**Background**

Seeding and fertilising contractors work paddies, slopes and wet fields where a tractor cannot go. They need an agricultural quadcopter drone that carries dry seed or fertiliser granules and spreads them from the air. A crew of two brings it on a small truck, refills it from sacks and flies again within minutes. It is a mid-priced working machine: cost matters, but not above reliability.

**Goals**

- Carry 50 kg of granules of 1 to 6 mm, with bulk densities down to 0.75 kg/l.
- Deliver up to 100 kg/min at 0.9 kg/l, over a swath of at least 5 m from 3 m height.
- Fly 0.12 h (about 7 minutes) at full load.
- Give at least 1.8 times the take-off weight in thrust.
- Allow filling through an opening of at least 180 × 280 mm.
- Let the crew change the energy store, prepare for transport and remove the spreading equipment for washing, all without tools.

**Constraints**

- 5,000 a year.
- Ready to fly but without granules: at most 60 kg, for two people to lift.
- In flight, propellers included: within 3.2 × 3.2 m.
- In transport: within 1.7 × 1.2 × 1.0 m high.
- 48 V nominal, to match the crews' field chargers; lift power of 13 kW in loaded hover.
- Stand a landing at twice the full weight.
- Outdoor use in dust, fertiliser and washing jets, IP56, in air up to 40 °C.
- The maker runs a general assembly works with machining and inspection. Its suppliers cover plastics, composites, rubber, castings, forgings, sheet, tube, wire, extrusions, springs, gears, finishing, motors and circuit boards.

# The design

**What 110 kg in the air asks for**

At the limits, 60 kg of aircraft and 50 kg of granules give 110 kg, or 270 N a rotor. My mass budget is 50 kg empty. The piece-by-piece estimate is 53 kg plus 1.4 kg of wire, so I work with about 104 kg and 256 N a rotor.

The other cases are full throttle on the arms, a 2 g landing on the legs, and granules at 100 kg/min.

**Main choices**

| Question | Chosen | Alternative, and why it loses |
|---|---|---|
| Propeller | 1,397 mm | 1,200 mm: ideal power rises by 1,397/1,200, taking 12.9 kW to 15 kW |
| Transport | arms fold level, on upright pins | arms fold up: the lock would carry 560 N × 0.507 m = 284 N m of lift |
| Spreader | module with hopper and legs, under a latched platform | one fixed frame: all the electronics go to the washing place |
| Metering | two screws | sliding gate: flow changes with each kind of granule |
| Energy | two packs in parallel | one pack: twice the weight to lift in and out |

The rotors stand 1,470 mm apart, leaving 73 mm between tips. Front arms fold aft and rear arms fold forward outside them.

**Lift**

Each motor is a frameless 128 × 27 mm outrunner, driving directly: stator and magnets are bought, and base, cap, yoke and shaft are made to suit. A blade estimate gives 255 N at 1,650 rpm and 560 N at 2,450 rpm.

The blades fold on pivots in a teetering clamp. It swings 5° each way on a rubber damper, so unequal lift bends the shaft less. Two 6003 bearings carry the 17 mm shaft.

**An arm that folds but does not work loose**

At full throttle the inner tube's worst section is at the socket mouth: 560 N × 0.705 m = 395 N m. A tube of 47.6 × 2 mm has a modulus of 3,140 mm³, so it sees 126 MPa; 6061-T6 yields near 275.

The fold is a cast tongue in a cast knuckle, on a 12 mm pin. Because the pin is upright, lift goes into the fork and jaw. The hand lock resists mainly the motor's reaction. A padded spindle in its gate presses the tongue home with about 1,000 N, 58 mm from the pin: 58 N m against 36 N m of peak torque.

**Frame and latches**

Two 2.28 mm decks, 82 mm apart, sandwich four beams and four arm sockets. A key on each socket enters each deck.

Two over-centre latches pull the platform onto four rubber pads with about 900 N each. At full thrust the 61 kg of loaded module pulls with 61 × 21.5 m/s² = 1,310 N. Its centre lies about 60 mm ahead of the latches, and the rear pads 78 mm behind them. The steel bails hardly stretch, so this load adds to their pull, up to (1,800 + 1,310) ÷ 2 = 1,555 N each, and the softer pads keep nearly all their 1,800 N. The tilt shifts 1,310 × 60/78 ÷ 2 = 504 N from the front pair to the rear, which leaves the front pair up to 900 − 504 = 396 N: they stay pressed. It is to be tested, with aged rubber too, and so is the strength of bails and latches at 1,555 N.

**From hopper to swath**

The hopper's ends slope at 37.5° to one outlet. Two filling mouths lie outboard of the centre frame, under lids that swing right over.

Each 66 mm screw on a 19 mm core, with 56 mm pitch, sweeps 0.176 l a turn, or about 0.16 l after its flight. Two at 500 rpm move 160 l/min. Two turns of each run in a closed tube, so that a standing screw should hold the granules back without a gate. The tube leaves up to (71.4 − 66) ÷ 2 = 2.7 mm round the screw, so this is to be tested with 1 mm granules; if they trickle, a gate must be added.

One gearmotor drives both screws through gears of 18, 26 and 35 teeth. Each screw feeds a six-vaned disc 22 mm off its centre.

| Axis | Needs | Has |
|---|---|---|
| Rotor, hover | about 16 N m | 18 N m rated |
| Rotor, full thrust | about 35 N m | 36 N m peak |
| Feed screw | to be measured | 2.4 × 35/18 ÷ 2 = 2.3 N m; 5 N m peak |
| Disc at 3,800 rpm, 50 kg/min | 0.83 kg/s × 0.061² × 398 = 1.2 N m | 0.5 N m; 1 N m peak |

The disc motor is too weak for full flow at full speed. At rated torque it holds about 1,540 rpm, where the vane tips still run at 10 m/s. That may suffice for 5 m, but it needs a field test; if the swath falls short, motors that give 1.2 N m at full speed must replace these, with fuses, leads and connectors to match.

**Materials and processes at 5,000 a year**

| Pieces | Material | Process and what it asks |
|---|---|---|
| Sockets, knuckles, tongues, brackets, motor bases | aluminium A380 | die casting: 20,000 of each repay the tools; draft, even walls, seats bored afterwards |
| Arm tubes | 6061-T6 | sawn drawn tube, bonded, with a rivet or screw at each joint |
| Legs | 6061-T6 | tube bent soft, then hardened |
| Decks | 5052-H32 | blanked flat |
| Beams | 6063-T6 | extruded channel, mitred |
| Hopper | HDPE | rotational moulding: one hollow piece with 3 mm walls |
| Trough, gear case, discs, shrouds, cradle | PA6-GF30 | injection moulding: draft, slides for side openings |
| Canopy and hood | ASA | injection moulding |
| Feed shafts | stainless 303 | turned and ground |
| Flat seals and pads | foam, rubber, silicone | die cut from sheet |

Feed and disc motors, lift stators and magnets, blades, cells, connectors, bearings, radar, cameras and autopilot are bought.

**Power and cables**

Loaded hover takes 4 × 67 A for lift; the spreader adds 17 A, making 285 A. Two 20 Ah packs plug into sockets on the rear beam, joined by two bus bars.

An AWG8 pair and a signal cable run through each arm and its fold, held by rubber bushes. The controllers unplug without soldering. Lift controllers have a CAN bus of their own; packs and spreader share another. One payload cable joins the module.

**Assembly and service**

The feeder is built first and hung under the hopper, followed by legs and rails. Meanwhile arm roots, beams and lower deck form the frame. Arms, motors and controllers follow, then the upper deck, canopy and hood. The platform is set on the module and the latches are fitted; propellers and packs come last.

In the field, a thumb catch frees each pack, and the module comes off after two levers and one plug.

**Check against the brief**

- **50 kg at 0.75 kg/l:** to be tested. It needs 67 l and the hopper holds about 75 l, but granules poured through the two outer mouths leave a hollow in the middle, so the crew may have to level them. If that takes too long, the hopper must be larger.
- **100 kg/min:** to be tested. The screws' ideal figure is 160 × 0.9 = 144 kg/min.
- **5 m swath:** to be tested, with discs slowed as above.
- **0.12 h:** to be tested. 1,920 Wh × 0.85 ÷ 13.7 kW = 0.12 h, with no slack. Each kilogram that stronger arms, plugs and leads add takes about 1.4% off, so the packs need that much more capacity, and a little on top to carry their own added weight.
- **48 V, 13 kW lift power:** 48 V met. 268 A × 48 V = 12.9 kW, to be measured with the stronger parts on board, since one more kilogram already makes it 12.9 × 1.014 = 13.1 kW; spreading raises the total to 13.7 kW.
- **Thrust 1.8 times weight:** 2,240 ÷ 1,024 N = 2.2 by estimate; to be tested, in short bursts only, since it draws about 870 A through two battery plugs rated at 300 A each. Plugs and sockets that bear 870 ÷ 2 = 435 A, with some to spare for packs that share unevenly, must replace them, lest they burn. The packs' fuse links and switches and the arms' AWG8 wires must be sized for these bursts as well. The arms' contacts, rated at 170 A, must be stronger too: a supply contact then takes 870 ÷ 4 = 218 A, and a phase up to 294 A at peak torque.
- **60 kg empty:** about 54 kg by estimate; to be weighed.
- **Flight size:** met, 1,470 + 1,397 mm = 2.87 m square, within 3.2 m.
- **Transport size:** met, about 1.5 × 1.0 × 0.9 m, within 1.7 × 1.2 × 1.0 m. Lids must be shut before folding, because the rear nozzle brackets stop right over their hinges. The brackets reach down to 692 − 109 = 583 mm and the hinge ears up to 578 + 5.5 = 583.5 mm, so they can catch: the brackets must be shorter.
- **Filling opening:** met, 200 × 313 mm against 180 × 280 mm.
- **No tools:** met for packs, arms and module.
- **Landing at 2 g:** to be drop tested. If the clamp took a rear foot's whole load, the leg would see 590 N × 287 mm ÷ 821 mm³ = 206 MPa.
- **IP56:** missed at the packs and the lift motors, which have open slots for cooling, and at the centre frame, whose lower deck has two open 5 mm holes, and which water can reach from the open folds through the arm tubes, past loose root bushes with one round bore for three cables. Elsewhere to be tested; the trough's foam is pressed only along its upper inner edge, too little for a sure seal. Needed are plugs for the holes, root bushes that fit tightly in the tubes and have a fitted bore for each cable, a grommet that fits the payload cable, a trough seal pressed all round, closed pack walls with sealed seams and a watertight vent, lest gas from a failing cell burst them, and lift motors with potted windings and coated magnets; pack and motor heat is then to be tested.
- **40 °C air:** to be tested. At rated current in 45 °C air I estimate the controller's transistors at 139 °C of 150. The phase leads carry 107 A where 91 A is usual in a housing. They need a heavier gauge, fit for 107 A there, and contacts to match.
- **5,000 a year:** the processes suit it. **Cost:** not costed.

The tightest castings are the fold tongue, at an estimated 137 MPa of the 160 at which A380 yields, and the socket's lower key. The metal beside the key sees 117 MPa with friction under the deck screws, but 205 without. A broken arm brings the drone down, so both need thicker metal, sized for fatigue and without that friction, at some cost in arm weight. The screws must still be set by torque and the first arms proof-loaded to 560 N.

**Arms and plugs that cannot fly yet**

The model that follows has none of the changes asked for above. Castings, battery plugs, pack fuses and switches, the arms' contacts, supply wires and phase leads hold up its release, as each could hurt someone; so do the sealing and the packs' capacity, as the brief demands IP56 and 0.12 h.

design.py (build123d, millimetres) builds the pieces and their assembly, and ends with product, the parts list, where each made piece names the folder of its shop programs. Its other words: bodies: what moves as one, the first standing still; joins: how the copies of a body hold; joints: a tree, each at 0 in the pose drawn; stops: copies that meet at the end of a range; couples: gears, screws, belts and cables; order: each copy with the way it comes from, and how far; show: about six seconds of the product at work; bends: pressed aside as the other moves; limbs: a latch, tab or flap that bends as part of its piece; carries: the load of its use; yearly: how many are made in a year; spec: the ratings, loads, sizes and flows of such a product; drives: what moves each axis; tools: tool points with their payload; balances: it walks, flies, swims or balances; harnesses: wires and cables with their ends, holds and runs, cut to length; tolerances: datums, sizes and fits that matter, by piece. Part 1 of 6:

FILE: design.py
"""Folding agricultural quadcopter on its twin-disc granule spreader. x is the aircraft's right, y forward, z up."""

import math
from collections import namedtuple
from functools import cache

from build123d import *


# An outline is a list of corners (u, v) or (u, v, radius), seen along an axis: X: y, z; Y: x, z; Z: x, y.
def tan(degrees):
    return math.tan(math.radians(degrees))


def polar(radius, degrees, u=0, v=0):
    return u + radius * math.cos(math.radians(degrees)), v + radius * math.sin(math.radians(degrees))


def rect(u0, u1, v0, v1, radius=0):
    return [(u0, v0, radius), (u1, v0, radius), (u1, v1, radius), (u0, v1, radius)]


def centred(width, height, radius=0, u=0, v=0):
    return rect(u - width / 2, u + width / 2, v - height / 2, v + height / 2, radius)


def mirrored_u(half):
    return half + [(-c[0], *c[1:]) for c in half[::-1] if c[0]]


def mirrored_v(half):
    return half + [(c[0], -c[1], *c[2:]) for c in half[::-1] if c[1]]


DRAFT = 1
CORE_DRAFT = 0.6
WALL = 2.5
PRESS = 0.08  # interference in plastics; knurls and ribs, which stand higher, are left out
CLEAR = {3: 3.4, 4: 4.5, 5: 5.5, 6: 6.6, 8: 8.2}  # clearance holes
PILOT = {2.9: 2.3, 4.2: 3.3}  # holes for tapping screws
BUTTON_HEAD = {3: (5.7, 1.65, 2), 4: (7.6, 2.2, 2.5), 5: (9.5, 2.75, 3), 6: (10.5, 3.3, 4), 8: (14, 4.4, 5)}  # ISO 7380: across, high, key
RIVET_NUT = (5, 7, 9.8, 5.5)  # thread, outside, length as set, threaded length
CLINCH_NUT = {4: (5.4, 7.9), 5: (6.4, 8.7)}  # shank, body
WALL_NUT = (7.5, 9.5, 18, 10.5, 6)  # M5, slotted: hole, countersunk head, spread of the legs, length as set, threaded length
BLIND_RIVET = (4.8, 4.9, 9.5, 7)  # body, hole, head, set end
SHOULDER_SCREW = {8: (6, 1, 9.5, 13, 3), 12: (10, 1.5, 14, 18, 3.5)}  # thread, pitch, its length, head, its height
PAN_HEAD = {2.9: (5.5, 2.4), 4.2: (8, 3.5)}
LOCK_NUT = {5: (8, 4.7, 6.2), 6: (10, 5.2, 7), 8: (13, 6.8, 9.2), 10: (16, 8.4, 11.4)}  # ISO 7040: flats, hexagon, in all
GASKET_T, GASKET_GAP = 1.6, 1.1  # closed-cell EPDM, free and squeezed
UP, DOWN, RIGHT, LEFT, FORE, AFT = (0, 0, 1), (0, 0, -1), (1, 0, 0), (-1, 0, 0), (0, 1, 0), (0, -1, 0)
SIDES = (1, -1)

# Arms. Each has its origin on the rotor's axis, in the arm's centre line, with x outward.
MOTOR_SPAN = 735  # from the middle to each rotor, in x and in y
ARM_Z = 692
ARM_ANGLE = 48
CORNERS = ((1, 1), (-1, 1), (-1, -1), (1, -1))  # rotors 1 to 4; 1 and 3 turn anticlockwise
SOCKET_X, FOLD_X = -728, -507
INNER_TUBE_D, OUTER_TUBE_D, TUBE_WALL = 47.625, 44.45, 2
INNER_SEAT_D, OUTER_SEAT_D = 47.8, 44.6  # bonded seats
INNER_TUBE_X = (SOCKET_X - 38.5, FOLD_X - 33)
OUTER_TUBE_X = (FOLD_X + 35, -122)
LEAD_IN = 0.8  # at the mouth of each seat
TUBE_RIVETS = {"socket": (12, 29.45, 15), "knuckle": (-64, 26.8, 180), "tongue": (80, 25.5, 0)}  # x, radius and angle from y; they clock the joints while the glue cures
RIVET_GRIPS = (7.8, 5.4)
ARM_BUNDLE_D, CABLE_BUSH_T, CABLE_BUSH_PLAY, CABLE_BUSH_X = 13, 6, 0.1, (INNER_TUBE_X[0], OUTER_TUBE_X[1] - 40)

# Fold: origin abreast of the pin, open toward +y
FOLD_PIN_Y, FOLD_PIN_D, BUSH_D = 20, 12, 14
FOLD_ANGLE, STOW_ANGLE = 145, 128.6  # a front arm folds to its stop, and the rear arm onto it
KNUCKLE_SIDE = mirrored_v([(-34.5, 31, 3), (-20, 33, 20), (14, 33, 20), (46.8, 31, 3)])
KNUCKLE_PLAN = [(-40, -26), (-20, -29.5), (48, -29.5), (48, 1), (10, 35, 14), (-30, 38), (-40, 38)]
KNUCKLE_END = mirrored_v([(-29.4, 21, 6), (-17, 33.5, 6), (45, 36)])
KNUCKLE_ROOM = (-29, 44.3)
KNUCKLE_SLEEVE = [(0, -84), (26, -84), (26.8, -82), (26.8, -44), (28.5, -34), (0, -34)]
JAW = [(0, 45), (29, 45), (29, 75), (32, 77, 1), (32, 82, 1), (28, 85), (0, 85)]
FORK_GAP, FORK_SEAT_Z = 54.4, 35
FORK_CUT, FORK_CUT_Y, PIN_FACE_D = centred(40, FORK_GAP, 6), 6, 22
TONGUE_D, TONGUE_ROOT, TONGUE_END, JAW_PLAY = 51, (14, 31.5), 92, 0.6
TONGUE_FLARE, TONGUE_FLARE_Y = (2.5, 12), 21  # the sleeve flares into the root, and stays round where the saddle stops it
TONGUE_LUG = [(-17, 37, 16.5), (-17, 8, 16), (15, -16), (18, -16), (26, 22), (6, 37, 16)]
TONGUE_LUG_Z, TONGUE_PAD, TONGUE_PAD_Y = (16, 26), 16, 26
TONGUE_POCKET, BUSH_BOSS_D = [(-4, 6, 2), (16, -12, 2), (27, -12, 2), (27, 18.5, 5), (-4, 18.5, 2)], 32

# Arm lock: origin in the middle of the gate
LOCK_X = 58
LOCK_PIN_D, LOCK_PIN_L, LOCK_PIN_Z, LEVER_PIN_Y = 5, 20, 38, 22
LOCK_LUG = mirrored_v([(-24, 15), (-6.5, 45, 6), (6.5, 45, 6), (6.5, 31), (0, 28)])
LOCK_LUG_X = (3.8, 10)
LOCK_WIDTH, SPINE_WIDTH, GATE_ARC = 22, 7, 66
GATE_BORE, GATE_LUMP, GATE_POCKET = 57, mirrored_v([(24, 25), (43.5, 8, 3)]), rect(20, 31.5, -7.5, 7.5, 1)
GATE_BRIDGE, GATE_BOSS_D, GATE_BOSS_END = mirrored_v([(22, 21), (34.5, 9, 3)]), 17, 44
# The spindle's pad presses the tongue into the jaw with about 1000 N, or 58 N m about the pin; the motor's peak is 36 N m
SPINDLE, SPINDLE_PAD_T, SPINDLE_SQUEEZE = (6, 13, 12, 2), 3, 0.3  # thread, its length, head, its thickness
GATE_SPINE = [(4, -31.8, 3), (-5.5, -32.5, 4), (-7.5, -42), (-7.5, -48, 1), (2, -45, 8), (24, -30, 20), (39.5, 0, 36), (29, 26, 20), (28, 44, 5.5), (16, 44, 5.5), (15, 20), (14, -22)]
LEVER_SIDE = [(29, 31, 6.5), (29, 49.5, 8), (-14, 49.5, 22), (-46, 27, 22), (-72, 23, 1.5), (-72, 19, 1.5), (-56, 20.5), (-58, 10, 1.2), (-54, 9, 1.2), (-48, 22, 3), (-13, 45.4, 18), (6, 45.4, 6), (15, 38, 3), (15, 31, 5)]
LEVER_HOOK = [(-12, 46.5), (-8, 30, 1), (-3.2, 30, 0.5), (-1.49, 33, 1), (-3.4, 42, 2), (12, 42), (12, 46.5)]  # with its rib to the fork
GATE_OPEN, GATE_SQUEEZE, LEVER_OPEN = 107, 0.4, 188

# Motor bracket
SLEEVE_D, SLEEVE_START, BRACKET_END = 51, -233, 45
BRACKET_HALF = 27.5
SADDLE_X, SADDLE_TOP = (-214, -78), 37
CHEEK_SIDE = [(-71, 0), (-71, 33), (-53, 66, 4), (50, 66), (50, 0)]
CHEEK_TOP, CHEEK_ROOM = 66, rect(-50, 40, -23.5, 23.5, 3)
CHEEK_CUT, FOOT_PLAY, FOOT_Z = centred(78, 47.4, 6), 0.1, 49  # the motor's feet stand between milled faces
BRACKET_LEDGE, BRACKET_RIB_X = rect(-70, 36, -30, 30, 2), -8
FLANGE = mirrored_u([(31, -44, 12), (35, 0), (33.5, 66, 12)])
MOTOR_SCREW_X, MOTOR_SCREW_Z = 25, 56
MOTOR_SCREW = (6, 12, 18, 1.6)  # thread, length; diameter and thickness of its washer
BELLY_X, BELLY_Z = (-52, 14), -30
TUBE_SCREW_X = -203
GUARD_END = mirrored_u([(35.5, -47, 15), (39, 69, 15)])
GUARD_SIDE = [(30, -60), (88, -60), (90, -38, 3), (84, -24, 20), (87, 44, 20), (95, 58, 3), (95, 80), (30, 80)]
GUARD_RECESS, GUARD_FLOOR = rect(-23, 23, -33, 50, 8), 77
GUARD_SCREWS = [(s * 15, z) for s in SIDES for z in (-24, 41)]
GUARD_VENTS = [(s * 18, z) for s in SIDES for z in range(-11, 29, 10)]
NOZZLE_BRACKET = [(-43, -31), (-42, -88, 20), (-29, -109, 10), (-5, -109, 10), (7, -88, 20), (5, -31)]

# Clip on each rear arm: origin between the controller's screws, y up, z out
ARM_CLIP_PLATE = [(-68, -24, 3), (-48, -24, 6), (-10, -8, 30), (20, -12, 10), (28, -31, 10), (49, -31, 10), (54, -8, 4), (62, -5, 3), (62, 8, 4), (-68, 8, 4)]
ARM_CLIP_BACK = [(0, 4), (0, -28), (17, -52), (19, -76)]
ARM_CLIP_FINGER, ARM_CLIP_FINGER_X = [*ARM_CLIP_BACK, (25, -76, 2), (27, -54, 3), (38, -50, 3), (38, -29, 3), (18, -24, 4), (16, 3, 3)], -63
ARM_CLIP_BUFFER = (38, -18, 22, 26)  # middle, across, high
ARM_CLIP_CUP_D, ARM_CLIP_RIBS = 15, (-57, -53, -49)
STOW_PLUG_X, STOW_PLUG_Z, STOW_PLUG_D, STOW_PLUG_H = -222, 14, 15.8, (16, 29)  # on each front arm; the clip's cup grips it

# Speed controller
ESC_PLAN = rect(-217.3, -74.7, -29.9, 29.9, 5)
ESC_Z, ESC_ROOF, FIN_TOP = 26, 61, 67
ESC_SCREW_X, ESC_SCREW_Z = (-182, -112), 31.5
FIN_X, FIN_Y, FIN_W = range(-148, -80, 6), range(-24, 25, 6), 3.4
ESC_RIBS = range(-194, -152, 7)
LENS_PLAN, LAMP_X = rect(-216, -199, -28.5, 28.5, 4), -205
BOARD_T, ESC_BOARD_T, PAD_T, PAD_FREE = 1.6, 2, 2.7, 3
ESC_WALL, ESC_LEDGE = 2.7, 2.3
ESC_FLOOR_Z, ESC_PILLAR_D = (37.2, 39), 6.4
ESC_BOARD_X, ESC_BOARD, ESC_WIRE_HOLE = -146, (130, 48), 5.2
ESC_BOARD_HOLES = [(x, s * 18) for x in (-48, 28) for s in SIDES]
ESC_SUPPLY_PADS, ESC_PHASE_PADS, ESC_SIGNAL_PLUG = [(44, s * 11.5) for s in SIDES], [(57, y) for y in (12.5, 0, -12.5)], (44, 0)
BULLET_SOCKET, SIGNAL_SOCKET = (8, 10, 18), (5, 8, 22)  # bore, outside, length; thread, body's height, length
SOCKET_CARRIER = (6, 3)  # width and height of the bar that joins a socket's poles

# Motor
CAN_D, BASE_Z, BASE_FLOOR = 139.5, 78, 3
BASE_GATE, CAP_GATE = (12, 2.8), (12, 2)  # flats on the rims, where the gates are trimmed
TOWER_D, TOWER_TOP = 44, 119
ROTOR_BEARING = (17, 22.8, 29.2, 35, 10)  # 6003: bore, inner ring, outer ring's bore, outside, width
ROTOR_BEARING_Z = (82, 105)
SHAFT_GROOVE_D, BORE_GROOVE_D = 16.2, 37  # DIN 471 17 x 1, DIN 472 35 x 1.5
STATOR_D, STATOR_Z, STATOR_H, STATOR_TEETH = 128, 90, 27, 36
MAGNET_BORE, YOKE_BORE, YOKE_Z = 129.2, 135.1, (86, 127)
CAP_TOP, SHAFT_SEAT_D, SHAFT_PRESS, SHAFT_HEAD_D, SHAFT_HEAD_H = 133, 21, 0.04, 25, 3
LEAD_X, YOKE_LEDGE_D = -42, 133.3
CAP_VENTS, CAP_VENT = 12, (20, 1.3)
BEARING_COVER, BEARING_COVER_T, BEARING_COVER_Y = centred(34, 70, 16), 1.21, 30

# Propeller
HUB_SCREWS = [(a * 20, b * 11) for a in SIDES for b in SIDES]
HUB_FLOOR, HUB_HALF, HUB_TOP = 5, 26, 183
BLADE_Z, BLADE_PIVOT = 167, 48
BLOCK, HUB_GAP = (40, 36, 15.875), 38.2
TEETER, TEETER_PIN, TEETER_BUSH = 5, (8, 50), (8, 10, 9.5, 15)  # degrees each way; the bush's bore, outside, length and flange
DAMPER_X, DAMPER_W, DAMPER_SQUEEZE = (18, 27.5), 12, 1.5
CLAMP_T, CLAMP_PLAN, CLAMP_SCREW_X = 4.76, centred(136, 37, 18), 12
BLADE_WASHER_T, BLADE_SLEEVE_D, BLADE_EYE_D, BLADE_LAND = 1, 12, 41, 1.2
BLADE_WASHER_D, BLADE_SLEEVE_L = 36, 15.75  # the washers carry the blade's bending, and the sleeve limits their squeeze
# place, leading edge, trailing edge, pitch, thickness
BLADE_ROWS = [(9, 16, -16, 0, 11), (28, 19, -19, 0, 12), (50, 23, -28, 8, 12), (80, 36, -60, 16, 10), (115, 44, -80, 18, 8.5), (160, 44, -78, 16, 7.5),
              (240, 41, -69, 13, 6), (340, 35, -58, 11, 5), (450, 28, -47, 9, 4), (560, 21, -36, 7, 3), (650, 14, -28, 6, 2.5)]
BLADE_SWING, BLADE_CAMBER = 111, 0.052  # camber, of the chord, for 255 N at 1650 rpm and 560 N at 2450
PROPELLER_ANGLES = (32, 10, 127, 53)  # from each arm
BLADE_STOW = (22, -18)  # folded blades from the front and the rear arms, so that they pass each other

# Centre frame
FRAME_HALF = 41  # from the arm plane to each deck
DECK_T = 2.28
DECK_TOP, DECK_BOTTOM = ARM_Z + FRAME_HALF + DECK_T, ARM_Z - FRAME_HALF - DECK_T
SIDE_X, CROSS_Y = 180, 113  # outer faces of the beams
SIDE_BEAM_HALF, CROSS_BEAM_HALF = 61, 123
BEAM_WEB, BEAM_FLANGE, BEAM_FLANGE_T = 3, 17, 5
SIDE_BEAM_SCREW, CROSS_BEAM_SCREW, MIDDLE_BEAM_SCREW, BEAM_SCREW_IN = 26, 88, 30, 10
DECK_WINDOW = rect(-75, 75, -89, 83, 12)
PAYLOAD_HOLE = (14, -28, 20)
TIE_MOUNT_X, TIE_MOUNT_H = -200, 4.5  # along each socket
NOSE_HOLE_Z, NOSE_HOLE_D = 706, 38
NOSE_CABLES = [(0, 6, 6.8), (9, -6, 2.5), (-9, -6, 2.5)]  # x, z and diameter in the bush

# Arm socket: origin on its outer face, x outward
SOCKET_HALF, SOCKET_LENGTH, SOCKET_TAIL, SOCKET_LEAN = 38, 186, -143, 3.5  # the inner end leans, where the die's halves shut
SOCKET_CONE = [(0, -2), (34, -2), (33.8, 2), (29.8, 2.5), (28.5, 21), (27, 23), (0, 23)]
SOCKET_BULKHEAD = (-40, -34)
SOCKET_WEB = mirrored_v([(SOCKET_BULKHEAD[1] - 2, 10), (SOCKET_BULKHEAD[1] + 8, 2.5, 14), (0, 2.5)])  # it ties the bulkhead and its key to the front wall
SOCKET_WEB_POCKET, SOCKET_WEB_POCKET_H = centred(5.5, 12, 2.5, SOCKET_BULKHEAD[1] - 1), 16  # it cores out their junction, under the antenna's flange
SOCKET_WEB_HOLE = (SOCKET_BULKHEAD[1] + 2, 4, 12)  # x, diameter and depth; it cores the junction from below
SOCKET_COLUMNS = [(x, s * 31) for x in (-152, -174) for s in SIDES]
SOCKET_KEY, SOCKET_KEY_X, KEY_PLAY = (5, 30, 2.4), {1: -163, -1: -37}, 0.1  # in the upper and the lower deck, they carry the arm's moment
ANTENNA_X, ANTENNA_SCREW_Y = -54, 19
ANTENNA = [(0, 0), (24, 0), (24, 4, 1), (14.5, 4), (14.5, 16), (13.5, 17), (13.5, 54), (14.2, 54.5), (14.2, 57, 1), (0, 57)]
SIDE_COVER = mirrored_v([(-138, 28, 3), (-80, 28, 60), (-42, 21, 5)])
SIDE_COVER_H, SIDE_COVER_SCREWS = 6, [(-51, 13), (-51, -13), (-129, 0)]
BUMPER_FRAME, BUMPER_H = centred(20, 74, 7, -26), 11

# Handles, canopy and nose
HANDLE_X, HANDLE_HALF, HANDLE_SCREW_Y = 131, 15, 18
HANDLE_OUTSIDE = mirrored_u([(82, 0, 4), (82, 58, 16), (52, 88, 16)])
HANDLE_INSIDE = mirrored_u([(52, 14, 6), (52, 52, 10), (38, 66, 10)])
HANDLE_BOSS = (60, 62)
NUT_BAR = (19.05, 70, 6.35)
CANOPY_PLAN, CANOPY_ROOF, CANOPY_H = centred(206, 192, 14), rect(-42, 42, -80, 30, 10), (28, 60)
CANOPY_SCREWS = [(a * 88, b * 45) for a in SIDES for b in SIDES]
TUB_HALF, TUB_END, TUB_FLOOR = 60.5, 306, 652
TUB_RIM = [(CROSS_Y, 778), (215, 762), (280, 744), (TUB_END, 727)]
TUB_SCREWS = [(s * 46, z) for s in SIDES for z in (668, 714)]
TUB_VENTS = range(694, 715, 6)
# place, top, half width of the top, shoulder's x and z
HOOD_ROWS = [(0, 808, 42, 98, 767), (130, 795, 48, 96, 755), (215, 779, 50, 67, 764), (280, 763, 48, 65, 748), (324, 737, 44, 63.5, 722)]
HOOD_RIM = [(2, 812), (9, 800), (60, 786), (128, 761), (140, 761), (165, 773), (208, 762), (228, 745), (245, 712), (296, 716), (310, 727), (321, 745)]
HOOD_SCREW, HOOD_BADGE_Y, HOOD_INSERT = (272, 724), 20, (4, 5, 6)
RADAR_D, RADAR_LENGTH, RADAR_Y, RADAR_Z = 104, 180, 364, 697
RADAR_SCREWS = TUB_SCREWS  # a driver reaches the tub's screws through these holes
CAMERA_TOP, CAMERA_SCREW_X = 641, 58
COMPUTER_Y, COMPUTER_Z, COMPUTER = 232, 661, (74, 112, 30)
COMPUTER_SCREWS = [(a * 44, COMPUTER_Y + b * 40) for a in SIDES for b in SIDES]
NOSE_GUARD_D, NOSE_GUARD_R = 12.7, 26
NOSE_GUARD = [(CROSS_BEAM_SCREW, 84, DECK_BOTTOM - NOSE_GUARD_D / 2), (CROSS_BEAM_SCREW, 250, DECK_BOTTOM - NOSE_GUARD_D / 2), (48, 392, 570)]

# Module latch: origin on the side beam's face, in the arm plane, x outward
LATCH_PIVOT, BAIL_PIVOT, BAIL_BAR = (16, -30), (11.5, -10), (17, -70)  # the bail pulls 2.7 past centre
LATCH_BASE_T, LATCH_LEVER_X, LATCH_HEEL = 4, (6.5, 22), 13.2
LATCH_SCREWS = [(s * 27, 14) for s in SIDES]
LATCH_PIN_D, LATCH_EAR, BAIL_D, BAIL_HALF, BAIL_R, BAIL_EYE = 5, (13.5, 18), 6.35, 30, 8, 16
LATCH_OPEN, BAIL_PLAY = 154, 0.5
POST_PAD, POST_PAD_SQUEEZE = (17, 30, 8), 2  # the latches draw the deck onto these with about 900 N each
KEEPER_LENGTH, KEEPER_T, KEEPER_SCREW_Y, KEEPER_SCREW_Z = 44, 8, 12, 570

# Batteries: origin in the middle of the underside
BATTERY_X, BATTERY_Y, BATTERY_Z = 62, -218, 470
BATTERY_W, BATTERY_L, BATTERY_R, BATTERY_SHEET = 114, 164, 11, 0.91
BATTERY_WALL_Z, BATTERY_HEAD_Z = (3, 286), (267, 300)
BATTERY_SLOT, BATTERY_SLOT_Z = (5, 10), range(40, 170, 16)
BATTERY_END_SLOTS, BATTERY_SIDE_SLOTS = (-38, -20, 20, 38), (62, 34)
BATTERY_SCREWS = [(s, s * y) for s in SIDES for y in (44, -24)]  # side, y
BATTERY_SCREW_Z = (11, 276)
# Inside a pack
PLUG_Y, PLUG, PLUG_BLADES = 94, (48, 15), ((-13, 14), (11, 18))
PLUG_FLANGE, PLUG_FLANGE_Z, PLUG_SCREW_X = centred(111, 22, 9, 0, PLUG_Y), (277, 280), 46
STACK, STACK_FOOT, STACK_Z, STACK_RIB_X = (100, 161.6), (84, 155.6), (7.5, 20, 275), 45
STACK_PAD, STACK_PAD_T = centred(80, 150, 4), 6.35  # the head's ribs press the cells onto it
PACK_BOARD, PACK_BOARD_Y, PACK_BOARD_Z, PACK_BOARD_T = (178, 80), 13, 287, 2
PACK_POSTS, PACK_HEADER, PACK_BUTTON = [(0, 24), (0, -24)], (-20, 14), (-75, -30)  # on the board, whose x points forward; plus first
PACK_AMPS, PACK_PLUG_PINS, PACK_PIN_HOLE = 142, [(PLUG_Y - PACK_BOARD_Y, s * 14) for s in SIDES], 5.2
STRAP_ARCH = mirrored_u([(56, 0), (38, 0), (20, 40)])
STRAP_SCREW_Y, STRAP_BOSS_H = 50, 10.5
HEAD_TAB, HEAD_TAB_X = (20, 6, 5), 22  # width, reach and height; the outer one rests on the cradle
# Catch of each pack: origin on the deck between its screws
CATCH_W, CATCH_T, CATCH_BACK, CATCH_HOOK, CATCH_TOP, CATCH_OPEN = 22, 3, -6.4, 3.6, 52, 7.5
CATCH_FOOT, CATCH_FOOT_T, CATCH_SCREW_X = rect(-20, 20, CATCH_BACK, 5.5), 3, 15.5
CRADLE_X, CRADLE_REAR, CRADLE_R, CRADLE_WALL = 143.5, -315, 31, 3
CRADLE_FOOT, CRADLE_LOW, CRADLE_TOP, CRADLE_RIM = 590, 626, 721, 5
CRADLE_PLAN = mirrored_u([(108, -100), (CRADLE_X, -144, 12), (CRADLE_X, CRADLE_REAR, CRADLE_R), (57, CRADLE_REAR, 7), (52, -308, 2)])
CRADLE_SKIRT = [(-279, CRADLE_LOW), (-200, CRADLE_FOOT), (-168, CRADLE_FOOT), (-150, CRADLE_LOW)]
CRADLE_SCREWS = [(s * 103, z) for s in SIDES for z in (668, 704)]
GUIDE_RIB_X, GUIDE_RIB_Y, GUIDE_PLAY = (42, 83), (-252, -212), 0.4
CORNER_EDGE_X, CORNER_END_Y, CORNER_STEP_Y = 60, -176, -238  # of the corner guards
CORNER_REAR_SCREWS, CORNER_SIDE_SCREWS = ((72, 110), (642, 712)), ((-227, -190), (667, 706))  # x and z; y and z
CORNER_LIP_Y, CORNER_LIP_H = (-311, -305), 6
TERMINAL_Z, TERMINAL_HOLE_D = 691, 36
BUS_BAR, BUS_T, BUS_TAPS = centred(144, 18, 4), 3.04, (-32, 0, 32)
BUS_PLACES = ((-82, 701), (-50, 682))  # plus and minus: y, z
FUSE_BLOCK, FUSE_BLOCK_H, FUSE_TAB_T, BATTERY_LEAD = rect(-20, 20, 10, 28, 3), 14, 1.5, (12, 684)
HUB_BOARD_Y, HUB_BOARD, STANDOFF = 46, (124, 76), (3, 4.2, 10)
HUB_BOARD_HOLES = [(a * 56, b * 32) for a in SIDES for b in SIDES] + [(0, 0)]

# Spreader module
HOPPER_HALF, HOPPER_TOP, HOPPER_KNEE, HOPPER_OUTLET = 508, 556, 404, 212
HOPPER_Y, OUTLET_Y, OUTLET_HALF = (-127, 240), (-15, 160), 148
HOPPER_SLOPE, HOPPER_R, HOPPER_WALL, HOPPER_LIP = 37.5, 16, 3, 9
RECESS_Y, RECESS_HALF = -42, (108, 200)
NECK_PLAN, NECK_TOP = rect(272, 490, -109, 222, 36), 579
LID_Z, LID_GAP = (566, 582), 3.5
LID_HINGE_Y, LID_PIN_Z, LID_PIN, LID_EAR = 100, 578, (4, 25), (8.3, 12.65)  # from the lid's middle; the ears' faces, from the leaf's
LEAF_T, LEAF_W, LEAF_Z, LEAF_TAIL, LEAF_BORE, LEAF_CURL = 1.52, 16, 533, 6, 4.2, 295
LID_STOP = (444, 591, 120)  # x, top and length of the rib with which the open lid leans on the hopper
LID_CLIP_X, LID_CLIP_T, LID_CLIP_W, LID_CLIP_R = 243, 0.76, 16, 3.1
RAIL_X, RAIL_W, RAIL_TOP, RAIL_ROOF = 141, 36, 613, 3
RAIL_SCREW_Y, POST_Y = (-34, 34, 102, 170), 78
LEG_D, LEG_WALL, LEG_R = 28.575, 1.5, 53
LEG_TOP, LEG_ARCH, FOOT_X = (198, 590), (263, 276), 331
LEG_Y = (-180, -322, -168, -107, 150, 209, 375, 252)
# Each end of a leg turns in toward its rail; lengths are from the corner at the leg's top
STUB_ANGLE, STUB_END, STUB_MOUTH, STUB_BOLT, STUB_GRIP, STUB_PLAY = 42, 80, 37, 55, 70, 0.3  # end, grip and play
SADDLE_Y, SADDLE_PLAN = 69, centred(74, 64, 5)
SADDLE_SCREWS, SADDLE_RIBS = [(a * 30, b * 25.5) for a in SIDES for b in SIDES], (-21, -7, 7, 21)
CLAMP_FLANGE, CLAMP_WALL = (3, 7), 3  # the screws draw the slit under the flanges shut

# Feeder
FEED_X, FEED_Z, FEED_BORE = 105, 138, 70
AUGER_D, AUGER_CORE_D, AUGER_PITCH, AUGER_Y = 66, 19, 56, (-62, 157)
TROUGH_Y, TROUGH_TOP, TROUGH_WALL, RIDGE_Z = (-22, 166), 216, 3, 205
TROUGH_FLANGE = [(140, TROUGH_Y[0]), (161, TROUGH_Y[0], 4), (176, -6, 6), (176, 44, 8), (186, 57, 6), (186, 150, 6), (168, TROUGH_Y[1], 6), (140, TROUGH_Y[1])]  # in plan; it lies on the hopper's slope
TROUGH_SCREWS = [(167, 8), (174, 75), (174, 143)]
HOOD_END, FEED_MOUTH_D = AUGER_Y[0] + 2 * AUGER_PITCH, 71.4  # two turns of each screw run in a closed tube, so that nothing flows when it stands
TROUGH_SEAL, OUTLET_BUSH, SPOKE_W = 10, (12.1, 14, 6, 20), 6
TUBE_END_Y, TUBE_BOSS_R, TUBE_BOSS_ANGLES = -66, 39.5, (195, 270, 345)
CASE_PLAN, CASE_Y = centred(308, 98, 48.5), (166, 192)
CASE_BOSSES = [(s * x, z) for s in SIDES for x, z in ((18, 37), (58, -38))]
COVER_BOSSES = CASE_BOSSES + [(s * 147.5, 0) for s in SIDES]
MODULE, BACKLASH, PINION_TEETH, IDLER_TEETH, WHEEL_TEETH, GEAR_Y = 2, 0.2, 18, 26, 35, (175, 183)
FEED_BEARING, FEED_BEARING_Y = (12, 14.9, 18.1, 21, 5), (169, 192)  # 6801
FEED_SEAT_D, BORING_STOCK = FEED_BEARING[3] - 0.06, 0.6
PINION_BORE, PINION_HUB_D, PINION_END = 10.05, 15, 191.5  # a flat drives it, retaining compound keeps it on
SEAL, SEAL_Y = (12, 22, 7), 160
FEED_SHAFT_Y, CROSS_PIN_Y, IDLER_PIN, COVER_PIN_HOLE = (-71, 197), 187, (8, 28), 8.06
KEY_HOLE_Y = (-30, 60, 140)  # the moulded flight is keyed through the shaft
GEARMOTOR_D, GEARMOTOR_L, GEARMOTOR_SCREW_R, GEARMOTOR_PORT_X = 52, 125, 20, -14

# Discs
DISC_X, DISC_Z, DISC_D, DISC_Y, DISC_VANES, DISC_RPM = 127, 134, 124, -124, 6, 3800
PLATE_T = 2.28
SHROUD_FRONT, SHROUD_WALL, SHROUD_BACK, SHROUD_RIM, SHROUD_T = TUBE_END_Y - PLATE_T, -130, -136, -137.5, 3
SHROUD_ROWS = [(SHROUD_FRONT, 104), (-100, 97), (SHROUD_WALL, 83)]  # y, and the radius of the hood's corners
SHROUD_FOOT, SHROUD_ARCH = -12, [(SHROUD_FRONT, 22), (-110, 18, 18)]  # its sides are cut away up to the arch
SHROUD_GUARD = [(76, 0), (76, -42, 40), (66, -76, 4), (42, -84, 2), (38, -93, 2), (12, -88, 60), (-20, -75, 60), (-44, -50, 60), (-54, -20, 8), (-70, 0)]
SHROUD_SLOT = [(64, -14, 3), (60, -46, 20), (36, -60, 30), (3, -56, 40), (-22, -42, 20), (-30, -14, 3)]
SHROUD_BOSS_D, SHROUD_SPOKES = 76, (15, 65, 115, 165)
SHROUD_EAR_R, SHROUD_EAR_ANGLES = 92, (30, 90, 150)
DISC_MOTOR_SCREW_R, DISC_MOTOR_END = 24, -178

# Module electrics
CONNECTOR_X, CONNECTOR_Z, CONNECTOR_D, CONNECTOR_HALF = (-42, 0, 42), 317, 21, 36
CONTROL_Z, CONTROL_PLAN, CONTROL_DEPTH = 510, centred(136, 68, 8), 17
CONTROL_SCREW, SENSOR_X, SENSOR_Z = (75, 18), 84, 490
EMPTY_SENSOR = (-55, 229.5)
SPREADER_BOARD, SPREADER_BOARD_HOLES = (124, 58), [(a * 56, b * 23) for a in SIDES for b in SIDES]
SPREADER_PORTS = {"J1": (0, 14, 17), "J2": (-26, -18, 12), "J3": (0, -18, 12), "J4": (26, -18, 12), "J5": (-38, 14, 8), "J6": (38, 14, 8)}  # middle and thread
PORT_PINS = {17: (8, 2.2), 12: (6.4, 1.6)}  # circle and holes of the four-pin sockets, by their thread
PORT_L = 21

# Electrics
VOLTS, HOVER_AMPS, PHASE_AMPS, RATED_PHASE_AMPS = 48, 67, 107, 147
SPREADER_AMPS, PAYLOAD_AMPS, AVIONICS_AMPS = (5.1, 6.8, 5.1), 17, 2.3
HUB_PORTS = {"J1": (-2, -18), "J2": (23, -14), "J3": (30, 26), "J4": (52, 14), "J5": (-52, 14), "J6": (-52, -14), "J7": (52, -14), "J8": (40, -30), "J9": (-40, -30), "J10": (-22, -20)}


# Sketches and features

Drilled = namedtuple("Drilled", "seat start depth d tap ream blind sink", defaults=(0, False, False, 0))


def point(axis, u, v, along):
    return Vector({"X": (along, u, v), "Y": (u, along, v), "Z": (u, v, along)}[axis])


def turned_by(corners, degrees):
    return [(*polar(math.hypot(*c[:2]), degrees + math.degrees(math.atan2(c[1], c[0]))), *c[2:]) for c in corners]


def rounded_path(points, radii, closed):
    """The lines and arcs through corner points in space."""
    bends = []
    for k, (corner, radius) in enumerate(zip(points, radii)):
        if not radius:
            bends.append((corner, None, corner))
            continue
        a, b = (corner - points[k - 1]).normalized(), (points[(k + 1) % len(points)] - corner).normalized()
        half = math.acos(a.dot(b)) / 2
        leg = radius * math.tan(half)
        bends.append((corner - a * leg, corner + (b - a).normalized() * (radius / math.cos(half) - radius), corner + b * leg))
    edges = []
    for k, (start, middle, end) in enumerate(bends):
        if middle is not None:
            edges.append(Edge.make_three_point_arc(start, middle, end))
        onward = bends[(k + 1) % len(bends)][0]
        if (closed or k + 1 < len(bends)) and (onward - end).length > 1e-5:
            edges.append(Edge.make_line(end, onward))
    return edges


def inset_by(corners, inset):
    flat = [Vector(*c[:2]) for c in corners]
    hand = math.copysign(1, sum(flat[k - 1].cross(p).Z for k, p in enumerate(flat)))
    moved = []
    for k, p in enumerate(flat):
        a, b = (p - flat[k - 1]).normalized(), (flat[(k + 1) % len(flat)] - p).normalized()
        q = p + Vector(0, 0, hand).cross(a + b) * (inset / (1 + a.dot(b)))
        radius = corners[k][2] if len(corners[k]) > 2 else 0
        moved.append((q.X, q.Y, radius and max(radius - inset * math.copysign(1, a.cross(b).Z * hand), 0.3)))
    return moved


def sketch(corners, axis="Z", at=0, inset=0):
    corners = inset_by(corners, inset)
    return Face(Wire(rounded_path([point(axis, u, v, at) for u, v, _ in corners], [c[2] for c in corners], True)))


def blend(*sketches):
    return Solid.make_loft([s.outer_wire() for s in sketches], ruled=True)


def prism(corners, axis, start, end, draft=0, inset=0):
    """An extrusion that narrows by its draft from start to end."""
    if draft:
        return blend(sketch(corners, axis, start, inset), sketch(corners, axis, end, inset + abs(end - start) * tan(draft)))
    return Solid.extrude(sketch(corners, axis, start, inset), point(axis, 0, 0, end - start))


def two_way(corners, axis, half, draft=DRAFT, inset=0):
    """An extrusion drafted both ways from the middle plane."""
    return blend(*(sketch(corners, axis, at, inset + abs(at) * tan(draft)) for at in (-half, 0, half)))


def peg(u, v, d, axis, start, end, draft=0):
    """A round boss or hole, d across at start."""
    base, length = Plane(point(axis, u, v, start), z_dir=point(axis, 0, 0, end - start)), abs(end - start)
    return Solid.make_cone(d / 2, d / 2 - length * tan(draft), length, base) if draft else Solid.make_cylinder(d / 2, length, base)


def spun(profile, axis="Z", u=0, v=0):
    """A revolve of corners (radius, place along the axis)."""
    edges = rounded_path([point(axis, u + c[0], v, c[1]) for c in profile], [c[2] if len(c) > 2 else 0 for c in profile], True)
    return Solid.revolve(Face(Wire(edges)), 360, Axis(point(axis, u, v, 0), point(axis, 0, 0, 1)))


def strip(line, thickness, radius):
    """The outline of bent sheet whose one face follows the line; the metal lies to the left."""
    flat = [Vector(*p) for p in line]
    ways = [(b - a).normalized() for a, b in zip(flat, flat[1:])]
    near, far = [], []
    for p, a, b in zip(flat, ways[:1] + ways, ways + ways[-1:]):
        q, turn = p + Vector(UP).cross(a + b) * (thickness / (1 + a.dot(b))), round(a.cross(b).Z, 6)
        near.append((p.X, p.Y, turn and radius + thickness * (turn > 0)))
        far.append((q.X, q.Y, turn and radius + thickness * (turn < 0)))
    return near + far[::-1]


def band(line, width, radius):
    """The outline of a band about its middle line."""
    edge = strip(line, -width / 2, 0)[len(line):]
    return strip([c[:2] for c in edge[::-1]], width, radius)


def inside_corners(builder, axis=None, *levels):
    """The sharp inside edges of a part; with an axis, only those that lie at these levels."""
    part, faces = builder.part.solid(), {}
    for face in part.faces():
        for edge in face.edges():
            faces.setdefault(edge, []).append(face)

    def is_sharp(edge):
        a, b = (faces[edge][k].normal_at(edge @ 0.5) for k in (0, -1))
        return a.get_angle(b) > 45 and part.is_inside(edge @ 0.5 + (a - b).normalized() * 0.1)

    at_level = lambda edge: any(all(abs(getattr(edge @ t, axis) - level) < 0.02 for t in (0, 0.5, 1)) for level in levels)
    return [edge for edge in faces if (not axis or at_level(edge)) and is_sharp(edge)]


def eased(room, axis, end, radius=1.2):
    """A room with the edges of its first (0) or last (-1) face along the axis rounded."""
    return room.solid().fillet(radius, room.faces().sort_by(getattr(Axis, axis))[end].edges())


def bent(points, radius, d, wall=0):
    """Tube or rod along corner points."""
    points = [Vector(p) for p in points]
    path = Wire(rounded_path(points, [0, *[radius] * (len(points) - 2), 0], False))
    end = Plane(points[0], z_dir=points[1] - points[0])
    return Solid.sweep(Face(Wire.make_circle(d / 2, end), [Wire.make_circle(d / 2 - wall, end)] if wall else []), path)


def cut(*solids):
    add(list(solids), mode=Mode.SUBTRACT)


def common(first, *others):
    for other in others:
        first = Part(first.solids()) & other
    return Part(first.solids())


def sharp_edges(body):
    normals = {}
    for face in body.faces():
        for edge in face.edges():
            normals.setdefault(edge, []).append(face.normal_at(edge @ 0.5))
    return [edge for edge, (a, b) in normals.items() if a.get_angle(b) > 5]


def seat(at, out):
    """Where a screw's head bears; its z points out of the work."""
    return Plane(at, z_dir=out).location


def through(seats, d, depth, start=0, ream=False):
    return [Drilled(s, start, depth, d, ream=ream) for s in seats]


def tapped(seats, size, depth, start=0, blind=False):
    return [Drilled(s, start, depth, size, size, blind=blind) for s in seats]


PITCH = {3: 0.5, 4: 0.7, 5: 0.8, 6: 1}


def drill(holes):
    tools = []
    for hole in holes:
        r, top, end = hole.d / 2, 0.6 - hole.start, -hole.start - hole.depth
        profile = [(0, top), (r, top), (r, end), (0, end)]
        if hole.blind:
            core, floor = r - PITCH[hole.tap] / 2, end - 3 * PITCH[hole.tap]
            profile[3:] = [(core, end), (core, floor), (0, floor - 0.6 * core)]
        if hole.sink:
            profile[1:2] = [(hole.sink / 2 + top, top), (r, r - hole.sink / 2)]
        tools.append(hole.seat * spun(profile))
    cut(*tools)


def well(u, v, axis, foot, top, size=4):
    """A moulded screw well: its wall, and the room for the head and the shank."""
    d, way = BUTTON_HEAD[size][0] + 1.4, math.copysign(1, top - foot)
    return peg(u, v, d + 4, axis, foot, top, -DRAFT), [peg(u, v, d, axis, foot + way * WALL, top + way, -DRAFT), peg(u, v, CLEAR[size], axis, foot, foot + way * WALL)]


# Standard parts


@cache
def make_button_screw(size, length):
    head, high, key = BUTTON_HEAD[size]
    with BuildPart() as screw:
        add(spun([(0, -length), (0.4 * size, -length), (size / 2, 0.1 * size - length), (size / 2, 0), (head / 2, 0), (head / 2, 0.35 * high, 0.4 * high), (0.7 * key, high), (0, high)]))
        cut(prism([polar(key / math.sqrt(3), 60 * k) for k in range(6)], "Z", 0.35 * high, high))
    return screw.part


def make_washer_screw():
    """Its captive washer bears on z = 0."""
    size, length, washer, thick = MOTOR_SCREW
    shank = Pos(0, 0, thick) * make_button_screw(size, length)
    with BuildPart() as screw:
        add([shank, peg(0, 0, washer, "Z", 0, thick)])
    return screw.part


@cache
def make_tapping_screw(size, length):
    head, high = PAN_HEAD[size]
    with BuildPart() as screw:
        add(spun([(0, -length), (0.1 * size, -length), (size / 2, 0.8 * size - length), (size / 2, 0), (head / 2, 0), (head / 2, 0.58 * high), (0.33 * head, high), (0, high)]))
        cut(*(prism(turned_by(centred(0.55 * head, 0.12 * head), a), "Z", 0.45 * high, high) for a in (0, 90)))
    return screw.part


@cache
def make_lock_nut(size):
    flats, hexagon, high = LOCK_NUT[size]
    with BuildPart() as nut:
        with BuildSketch():
            RegularPolygon(flats / 2, 6, major_radius=False)
        extrude(amount=hexagon)
        add(peg(0, 0, 0.94 * flats, "Z", hexagon, high, 20))
        cut(peg(0, 0, size, "Z", 0, high))
    return nut.part


@cache
def make_ring(bore, outside, high):
    """A washer, sleeve or bearing ring; with no bore, a dowel pin."""
    with BuildPart() as ring:
        with BuildSketch():
            Circle(outside / 2)
            if bore:
                Circle(bore / 2, mode=Mode.SUBTRACT)
        extrude(amount=high)
    return ring.part


def make_rivet_nut():
    """Its head lies flush in z = 0; the thin head and the folded collar are left out"""
    thread, outside, length, threaded = RIVET_NUT
    with BuildPart() as nut:
        add(peg(0, 0, outside, "Z", 0, -length))
        cut(peg(0, 0, thread, "Z", 0, -length), peg(0, 0, thread + 0.6, "Z", 0, threaded - length))
    return nut.part


def make_clinch_nut(size):
    shank, body = CLINCH_NUT[size]
    with BuildPart() as nut:
        add(spun([(size / 2, -0.9), (shank / 2, -0.9), (shank / 2, 0), (body / 2, 0), (body / 2, 2), (size / 2, 2)]))
    return nut.part


def make_wall_nut():
    """Set from outside: its head lies flush, and its four legs fold out behind the wall."""
    hole, head, spread, length, threaded = WALL_NUT
    with BuildPart() as nut:
        add(spun([(0, 0), (head / 2, 0), (hole / 2, (hole - head) / 2), (hole / 2, -length), (0, -length)]))
        add([prism(turned_by(centred(spread, 5, 1), a), "Z", -HOPPER_WALL, -HOPPER_WALL - 1.4) for a in (45, 135)])
        cut(peg(0, 0, 5, "Z", 0, -length), peg(0, 0, 5.6, "Z", 0, threaded - length))
    return nut.part


def make_blind_rivet(grip):
    """As set, with its mandrel."""
    body, _, head, bulb = (d / 2 for d in BLIND_RIVET)
    with BuildPart() as rivet:
        add(spun([(0, 0.6), (1.5, 0.6), (1.5, 1.6), (0.7 * head, 1.4, 4), (head, 0.6), (head, 0), (body, 0), (body, -grip), (bulb, -grip, 0.6), (body, -grip - 6, 1), (0, -grip - 6)]))
    return rivet.part


def make_shoulder_screw(d, length):
    thread, _, thread_length, head, high = SHOULDER_SCREW[d]
    r, tip = d / 2 - 0.02, thread / 2
    with BuildPart() as screw:
        add(spun([(0, -thread_length), (0.8 * tip, -thread_length), (tip, 0.2 * tip - thread_length), (tip, 0), (r - 0.3, 0), (r, 0.3), (r, length), (head / 2, length), (head / 2, length + high, 1), (0, length + high)]))
        cut(prism([polar(d / 2 / math.sqrt(3), 60 * k) for k in range(6)], "Z", length + high - 3.5, length + high))
    return screw.part


def make_flanged_bush(bore, outside, length, flange):
    """The flange, 1 thick, lies on z = 0."""
    with BuildPart() as bush:
        add(spun([(bore / 2, 1 - length), (outside / 2 - 0.3, 1 - length), (outside / 2, 1.8 - length), (outside / 2, 0), (flange / 2, 0), (flange / 2, 1), (bore / 2, 1)]))
    return bush.part


def make_round_socket(thread, body, length):
    """A sealed circular socket that stands on a board; its pins are left out"""
    r = thread / 2
    with BuildPart() as socket:
        add(spun([(0, 0), (r + 1.5, 0), (r + 1.5, body), (r, body), (r, length - 0.4), (r - 0.4, length), (0.7 * r, length), (0.7 * r, length - 2), (0, length - 2)]))
    return socket.part


def make_bullet_socket(poles, signal=None):
    """A row of bullet contacts on one insulating carrier, which stands on a board; contacts and carrier are drawn as one"""
    (bore, outside, length), (wide, high), (x, span) = BULLET_SOCKET, SOCKET_CARRIER, max(poles)
    with BuildPart() as socket:
        add(prism(centred(wide, 2 * span, 0, x), "Z", 0, high))
        for pole in poles:
            add([peg(*pole, outside, "Z", 0, length), peg(*pole, ESC_WIRE_HOLE - 0.2, "Z", 0, -ESC_BOARD_T - 0.5)])
            cut(peg(*pole, bore, "Z", high, length))
        if signal:
            add(Pos(*signal) * make_round_socket(*SIGNAL_SOCKET))
    return socket.part


def make_spring_pin(d, length):
    """ISO 8752, drawn a little into the drilled hole that it springs against."""
    r = d / 2 + 0.025
    with BuildPart() as pin:
        add(spun([(0.3 * d, 0), (0.4 * d, 0), (r, 0.2 * d), (r, length - 0.2 * d), (0.4 * d, length), (0.3 * d, length)]))
        cut(prism(rect(0, d, -0.06 * d, 0.06 * d), "Z", 0, length))
    return pin.part


def make_bearing_outer(inner, race, outside, width):
    """The outer ring with its balls and seals."""
    with BuildPart() as ring:
        add(make_ring(inner + 0.05, outside, width))
        cut(peg(0, 0, race, "Z", 0, 0.3), peg(0, 0, race, "Z", width - 0.3, width))
    return ring.part


def make_lip_seal(shaft, outside, width):
    r, rim = shaft / 2, outside / 2
    with BuildPart() as seal:
        add(spun([(r + 1, 0.5), (r, 1.5), (r, 2), (r + 0.8, 4), (r, width - 0.8), (r, width), (rim, width), (rim, 0), (rim - 1.6, 0), (rim - 1.6, width - 2), (r + 2.2, width - 2), (r + 2.2, 0.5)]))
    return seal.part


def make_rivet(d, grip):
    with BuildPart() as rivet:
        add(spun([(0, 0.5 * d), (0.45 * d, 0.5 * d), (0.85 * d, 0), (d / 2, 0), (d / 2, -grip), (0.85 * d, -grip), (0.45 * d, -grip - 0.5 * d), (0, -grip - 0.5 * d)]))
    return rivet.part


def make_circlip(groove, width, thickness, gap):
    """DIN 471 on a shaft; with a negative width, DIN 472 in a bore."""
    with BuildPart() as clip:
        with BuildSketch():
            Circle(groove / 2 + max(width, 0))
            Circle(groove / 2 + min(width, 0), mode=Mode.SUBTRACT)
            Rectangle(groove, gap, align=(Align.MIN, Align.CENTER), mode=Mode.SUBTRACT)
            with Locations(*(polar((groove + width) / 2, 20 * s) for s in SIDES)):
                Circle(0.25 * abs(width), mode=Mode.SUBTRACT)
        extrude(amount=thickness)
    return clip.part


def make_grommet(hole, bore, sheet):
    r, lip = hole / 2, hole / 2 + 2.5
    with BuildPart() as grommet:
        add(spun([(bore / 2, 2), (lip, 2, 1), (lip, 0), (r, 0), (r, -sheet), (lip, -sheet), (lip, -sheet - 2, 1), (bore / 2, -sheet - 2)]))
    return grommet.part

def flat_piece(corners, thickness, holes=(), windows=()):
    """A blank with round holes (x, y, d) and shaped windows."""
    with BuildPart() as blank:
        extrude(sketch(corners), thickness, dir=UP)
        if holes or windows:
            cut(*(peg(x, y, d, "Z", 0, thickness) for x, y, d in holes), *(prism(w, "Z", 0, thickness) for w in windows))
    return blank.part


# Arms

ARMS = [Pos(sx * MOTOR_SPAN, sy * MOTOR_SPAN, ARM_Z) * Rot(0, 0, sy * (90 - sx * (90 - ARM_ANGLE))) for sx, sy in CORNERS]
OUTBOARD = [-sx * sy for sx, sy in CORNERS]  # which way each arm's y points to the aircraft's side
FOLDS = [arm * Pos(FOLD_X, 0, 0) * Rot(90 - 90 * side, 0, 0) for arm, side in zip(ARMS, OUTBOARD)]
LOCKS = [arm * Pos(FOLD_X + LOCK_X, 0, 0) * Rot(0, 0, 90 - 90 * side) for arm, side in zip(ARMS, OUTBOARD)]
ROTORS = [arm * Rot(0, 0, angle) for arm, angle in zip(ARMS, PROPELLER_ANGLES)]

MOTOR_SEATS = [seat((a * MOTOR_SCREW_X, s * (BRACKET_HALF - MOTOR_SCREW_Z * tan(DRAFT)), MOTOR_SCREW_Z), (0, s, tan(DRAFT))) for s in SIDES for a in SIDES]
ESC_SEATS = [seat((x, s * (ESC_PLAN[2][1] - (ESC_SCREW_Z - ESC_Z) * tan(DRAFT)), ESC_SCREW_Z), (0, s, tan(DRAFT))) for s in SIDES for x in ESC_SCREW_X]
GUARD_SEATS = [seat((BRACKET_END + WALL, y, z), RIGHT) for y, z in GUARD_SCREWS]
BELLY_SEATS = [seat((x, 0, BELLY_Z), DOWN) for x in BELLY_X]
TUBE_SEAT = seat((TUBE_SCREW_X, 0, BELLY_Z), DOWN)
ESC_BOARD_PLACE = Pos(ESC_BOARD_X, 0, ESC_ROOF - WALL - PAD_T) * Rot(180, 0, 0)
ESC_BOARD_SEATS = [ESC_BOARD_PLACE * Pos(x, y, ESC_BOARD_T) for x, y in ESC_BOARD_HOLES]
ESC_SOCKETS = [ESC_BOARD_PLACE * Pos(x, y, ESC_BOARD_T) for x, y in (*ESC_SUPPLY_PADS, *ESC_PHASE_PADS, ESC_SIGNAL_PLUG)]
RIVET_SEATS = {name: seat((x, *polar(radius, angle)), (0, *polar(1, angle))) for name, (x, radius, angle) in TUBE_RIVETS.items()}
STOW_SEATS = {s: seat((STOW_PLUG_X, s * (BRACKET_HALF - STOW_PLUG_Z * tan(DRAFT)), STOW_PLUG_Z), (0, s, tan(DRAFT))) for s in SIDES}
BEARING_COVER_SEATS = [seat((0, s * BEARING_COVER_Y, BASE_Z - BEARING_COVER_T), DOWN) for s in SIDES]
HUB_SEATS = [Pos(x, y, CAP_TOP + HUB_FLOOR) for x, y in HUB_SCREWS]
TEETER_SEATS = [seat((0, s * TEETER_PIN[1] / 2, BLADE_Z), (0, s, 0)) for s in SIDES]

KNUCKLE_HOLES = through([Pos(0, FOLD_PIN_Y, FORK_SEAT_Z)], FOLD_PIN_D, 2 * FORK_SEAT_Z + 1, ream=True) + through([seat((LOCK_X + LOCK_LUG_X[1], 0, s * LOCK_PIN_Z), RIGHT) for s in SIDES], LOCK_PIN_D, LOCK_PIN_L + 1)
KNUCKLE_HOLES += through([RIVET_SEATS["knuckle"]], BLIND_RIVET[1], 5)
TONGUE_HOLES = through([Pos(0, FOLD_PIN_Y, TONGUE_LUG_Z[1])], BUSH_D, 2 * TONGUE_LUG_Z[1] + 1, ream=True) + through([RIVET_SEATS["tongue"]], BLIND_RIVET[1], 5)
GATE_HOLES = through([seat((SPINE_WIDTH / 2, y, z), RIGHT) for y, z in ((0, -LOCK_PIN_Z), (LEVER_PIN_Y, LOCK_PIN_Z))], LOCK_PIN_D + 0.2, SPINE_WIDTH + 1)
GATE_HOLES += tapped([seat((0, GATE_BOSS_END, 0), FORE)], SPINDLE[0], GATE_BOSS_END - GATE_POCKET[1][0] + 1.5)
LEVER_HOLES = through([seat((LOCK_WIDTH / 2, LEVER_PIN_Y, LOCK_PIN_Z), RIGHT)], LOCK_PIN_D, LOCK_WIDTH + 1)
# The fold is turned over for the other side of the aircraft, so its rivet holes go through both walls.
INNER_TUBE_HOLES = through([Pos(SOCKET_X, 0, 0) * RIVET_SEATS["socket"]], BLIND_RIVET[1], 4, 5) + through([Pos(FOLD_X, 0, 0) * RIVET_SEATS["knuckle"]], BLIND_RIVET[1], INNER_TUBE_D + 1, 2.9)
OUTER_TUBE_HOLES = through([TUBE_SEAT], 4.3, 4, -BELLY_Z - OUTER_TUBE_D / 2) + through([Pos(FOLD_X, 0, 0) * RIVET_SEATS["tongue"]], BLIND_RIVET[1], OUTER_TUBE_D + 1, 3.2)
BRACKET_HOLES = through(MOTOR_SEATS, CLEAR[6], 5) + tapped(ESC_SEATS, 4, 8.5, 2.8) + tapped(GUARD_SEATS, 4, 7, WALL) + tapped([*BELLY_SEATS, TUBE_SEAT], 4, 11) + tapped(STOW_SEATS.values(), 4, 13)
ESC_CASE_HOLES = through(ESC_SEATS, CLEAR[4], 4) + tapped(ESC_BOARD_SEATS, 3, 7.5, ESC_BOARD_T, blind=True)
MOTOR_BASE_HOLES = tapped(MOTOR_SEATS, 6, 9, 2.8) + tapped(BEARING_COVER_SEATS, 3, 8, BEARING_COVER_T)
CAP_HOLES = tapped(HUB_SEATS, 5, 11, HUB_FLOOR)
HUB_HOLES = through(TEETER_SEATS[:1], TEETER_PIN[0], 2 * HUB_HALF, ream=True)
BLOCK_HOLES = tapped([Pos(s * CLAMP_SCREW_X, 0, BLOCK[2] / 2) for s in SIDES], 5, BLOCK[2] + 1) + through([seat((0, BLOCK[1] / 2, 0), FORE)], TEETER_BUSH[1], BLOCK[1] + 1, ream=True)
CLAMP_HOLES = [(s * x, 0, d) for x, d in ((BLADE_PIVOT, CLEAR[8]), (32, 8), (CLAMP_SCREW_X, CLEAR[5])) for s in SIDES]
NOZZLE_BRACKET_HOLES = through(BELLY_SEATS, CLEAR[4], 4, -3)
BEARING_COVER_HOLES = [(0, s * BEARING_COVER_Y, CLEAR[3]) for s in SIDES]
THERMAL_PAD = rect(-43.5, 23.5, -22, 22, 2)
ESC_FLOOR = inset_by(ESC_PLAN, ESC_WALL + 0.5)
ESC_PILLARS = [(s.position.X, s.position.Y) for s in ESC_BOARD_SEATS]
ESC_PORTS = [(s.position.X, s.position.Y, d) for s, d in zip(ESC_SOCKETS, [BULLET_SOCKET[1]] * 5 + [SIGNAL_SOCKET[0]])]
ESC_SEAL_HOLES = [(x, y, d - 0.4) for x, y, d in ESC_PORTS] + [(x, y, ESC_PILLAR_D) for x, y in ESC_PILLARS]


def make_inner_tube():
    with BuildPart() as tube:
        with BuildSketch(Plane.YZ.offset(INNER_TUBE_X[0])):
            Circle(INNER_TUBE_D / 2)
            Circle(INNER_TUBE_D / 2 - TUBE_WALL, mode=Mode.SUBTRACT)
        extrude(amount=INNER_TUBE_X[1] - INNER_TUBE_X[0])
        drill(INNER_TUBE_HOLES)
    return tube.part


def make_outer_tube():
    with BuildPart() as tube:
        with BuildSketch(Plane.YZ.offset(OUTER_TUBE_X[0])):
            Circle(OUTER_TUBE_D / 2)
            Circle(OUTER_TUBE_D / 2 - TUBE_WALL, mode=Mode.SUBTRACT)
        extrude(amount=OUTER_TUBE_X[1] - OUTER_TUBE_X[0])
        drill(OUTER_TUBE_HOLES)
    return tube.part


def seat_core(d, mouth, shoulder, way_d, way_end):
    """The cored seat of a tube, with its lead-in and its boring stock, and the cable way behind it."""
    lead_in = [(d / 2 + LEAD_IN, mouth), (d / 2 - 0.3, mouth + math.copysign(LEAD_IN + 0.3, shoulder - mouth))]
    return spun([(0, mouth), *lead_in, (d / 2 - 0.3 - abs(shoulder - mouth) * tan(CORE_DRAFT), shoulder), (way_d / 2, shoulder), (way_d / 2 - abs(way_end - shoulder) * tan(3), way_end), (0, way_end)], "X")


def knuckle_core():
    return seat_core(INNER_SEAT_D, KNUCKLE_SLEEVE[0][1], INNER_TUBE_X[1] - FOLD_X, 43, KNUCKLE_ROOM[0] + 1)


def knuckle_rooms():
    """Where the tongue swings, the jaw on whose bottom it seats, and the saddle that stops it when folded."""
    r, jaw = TONGUE_D / 2, (TONGUE_D + JAW_PLAY) / 2
    room = prism(rect(*KNUCKLE_ROOM, -r - 0.6, r + 0.6, 0.5), "Y", -r - 0.5, 40, -0.8)
    saddle = Pos(0, FOLD_PIN_Y) * Rot(0, 0, FOLD_ANGLE) * peg(-FOLD_PIN_Y, 0, TONGUE_D, "X", 30, 45)
    return [common(room, prism(mirrored_v([(-r - 0.4, 19.5), (-18, 28), (45, 30)]), "X", -50, 50)), peg(JAW_PLAY / 2, 0, 2 * jaw, "X", 30, 90), prism(rect(30, 47.5, -jaw, jaw), "Y", JAW_PLAY / 2, 40, -2), saddle]


def make_knuckle(machined=True):
    with BuildPart() as knuckle:
        add(common(two_way(KNUCKLE_SIDE, "Y", 40), prism(KNUCKLE_PLAN, "Z", -40, 40), prism(KNUCKLE_END, "X", -50, 50)))
        add(spun(KNUCKLE_SLEEVE, "X"))
        add(common(spun(JAW, "X"), prism(rect(0, 100, -50, 50), "Y", 0, -50)))
        for s in SIDES:
            add(common(prism(LOCK_LUG, "X", 40, 80), two_way(rect(LOCK_X + s * LOCK_LUG_X[0], LOCK_X + s * LOCK_LUG_X[1], -44.6, 44.6), "Y", 30)))
            pad = [(-11, -12), (11, -12), (10, FOLD_PIN_Y + 10, 9.5), (-10, FOLD_PIN_Y + 10, 9.5)]
            add(common(prism([(0, -16, 4), (12, 0), *pad[2:], (-12, 0)], "Z", s * 30, s * 40), two_way(centred(40, 2 * FORK_SEAT_Z + 1.6), "Y", 35)))
        cut(*knuckle_rooms(), knuckle_core())
        if machined:
            cut(peg(0, 0, INNER_SEAT_D, "X", KNUCKLE_SLEEVE[0][1], INNER_TUBE_X[1] - FOLD_X), prism(FORK_CUT, "Y", FORK_CUT_Y, 40))
            cut(*(peg(0, FOLD_PIN_Y, PIN_FACE_D, "Z", s * FORK_SEAT_Z, s * 40) for s in SIDES))
            drill(KNUCKLE_HOLES)
    return knuckle.part
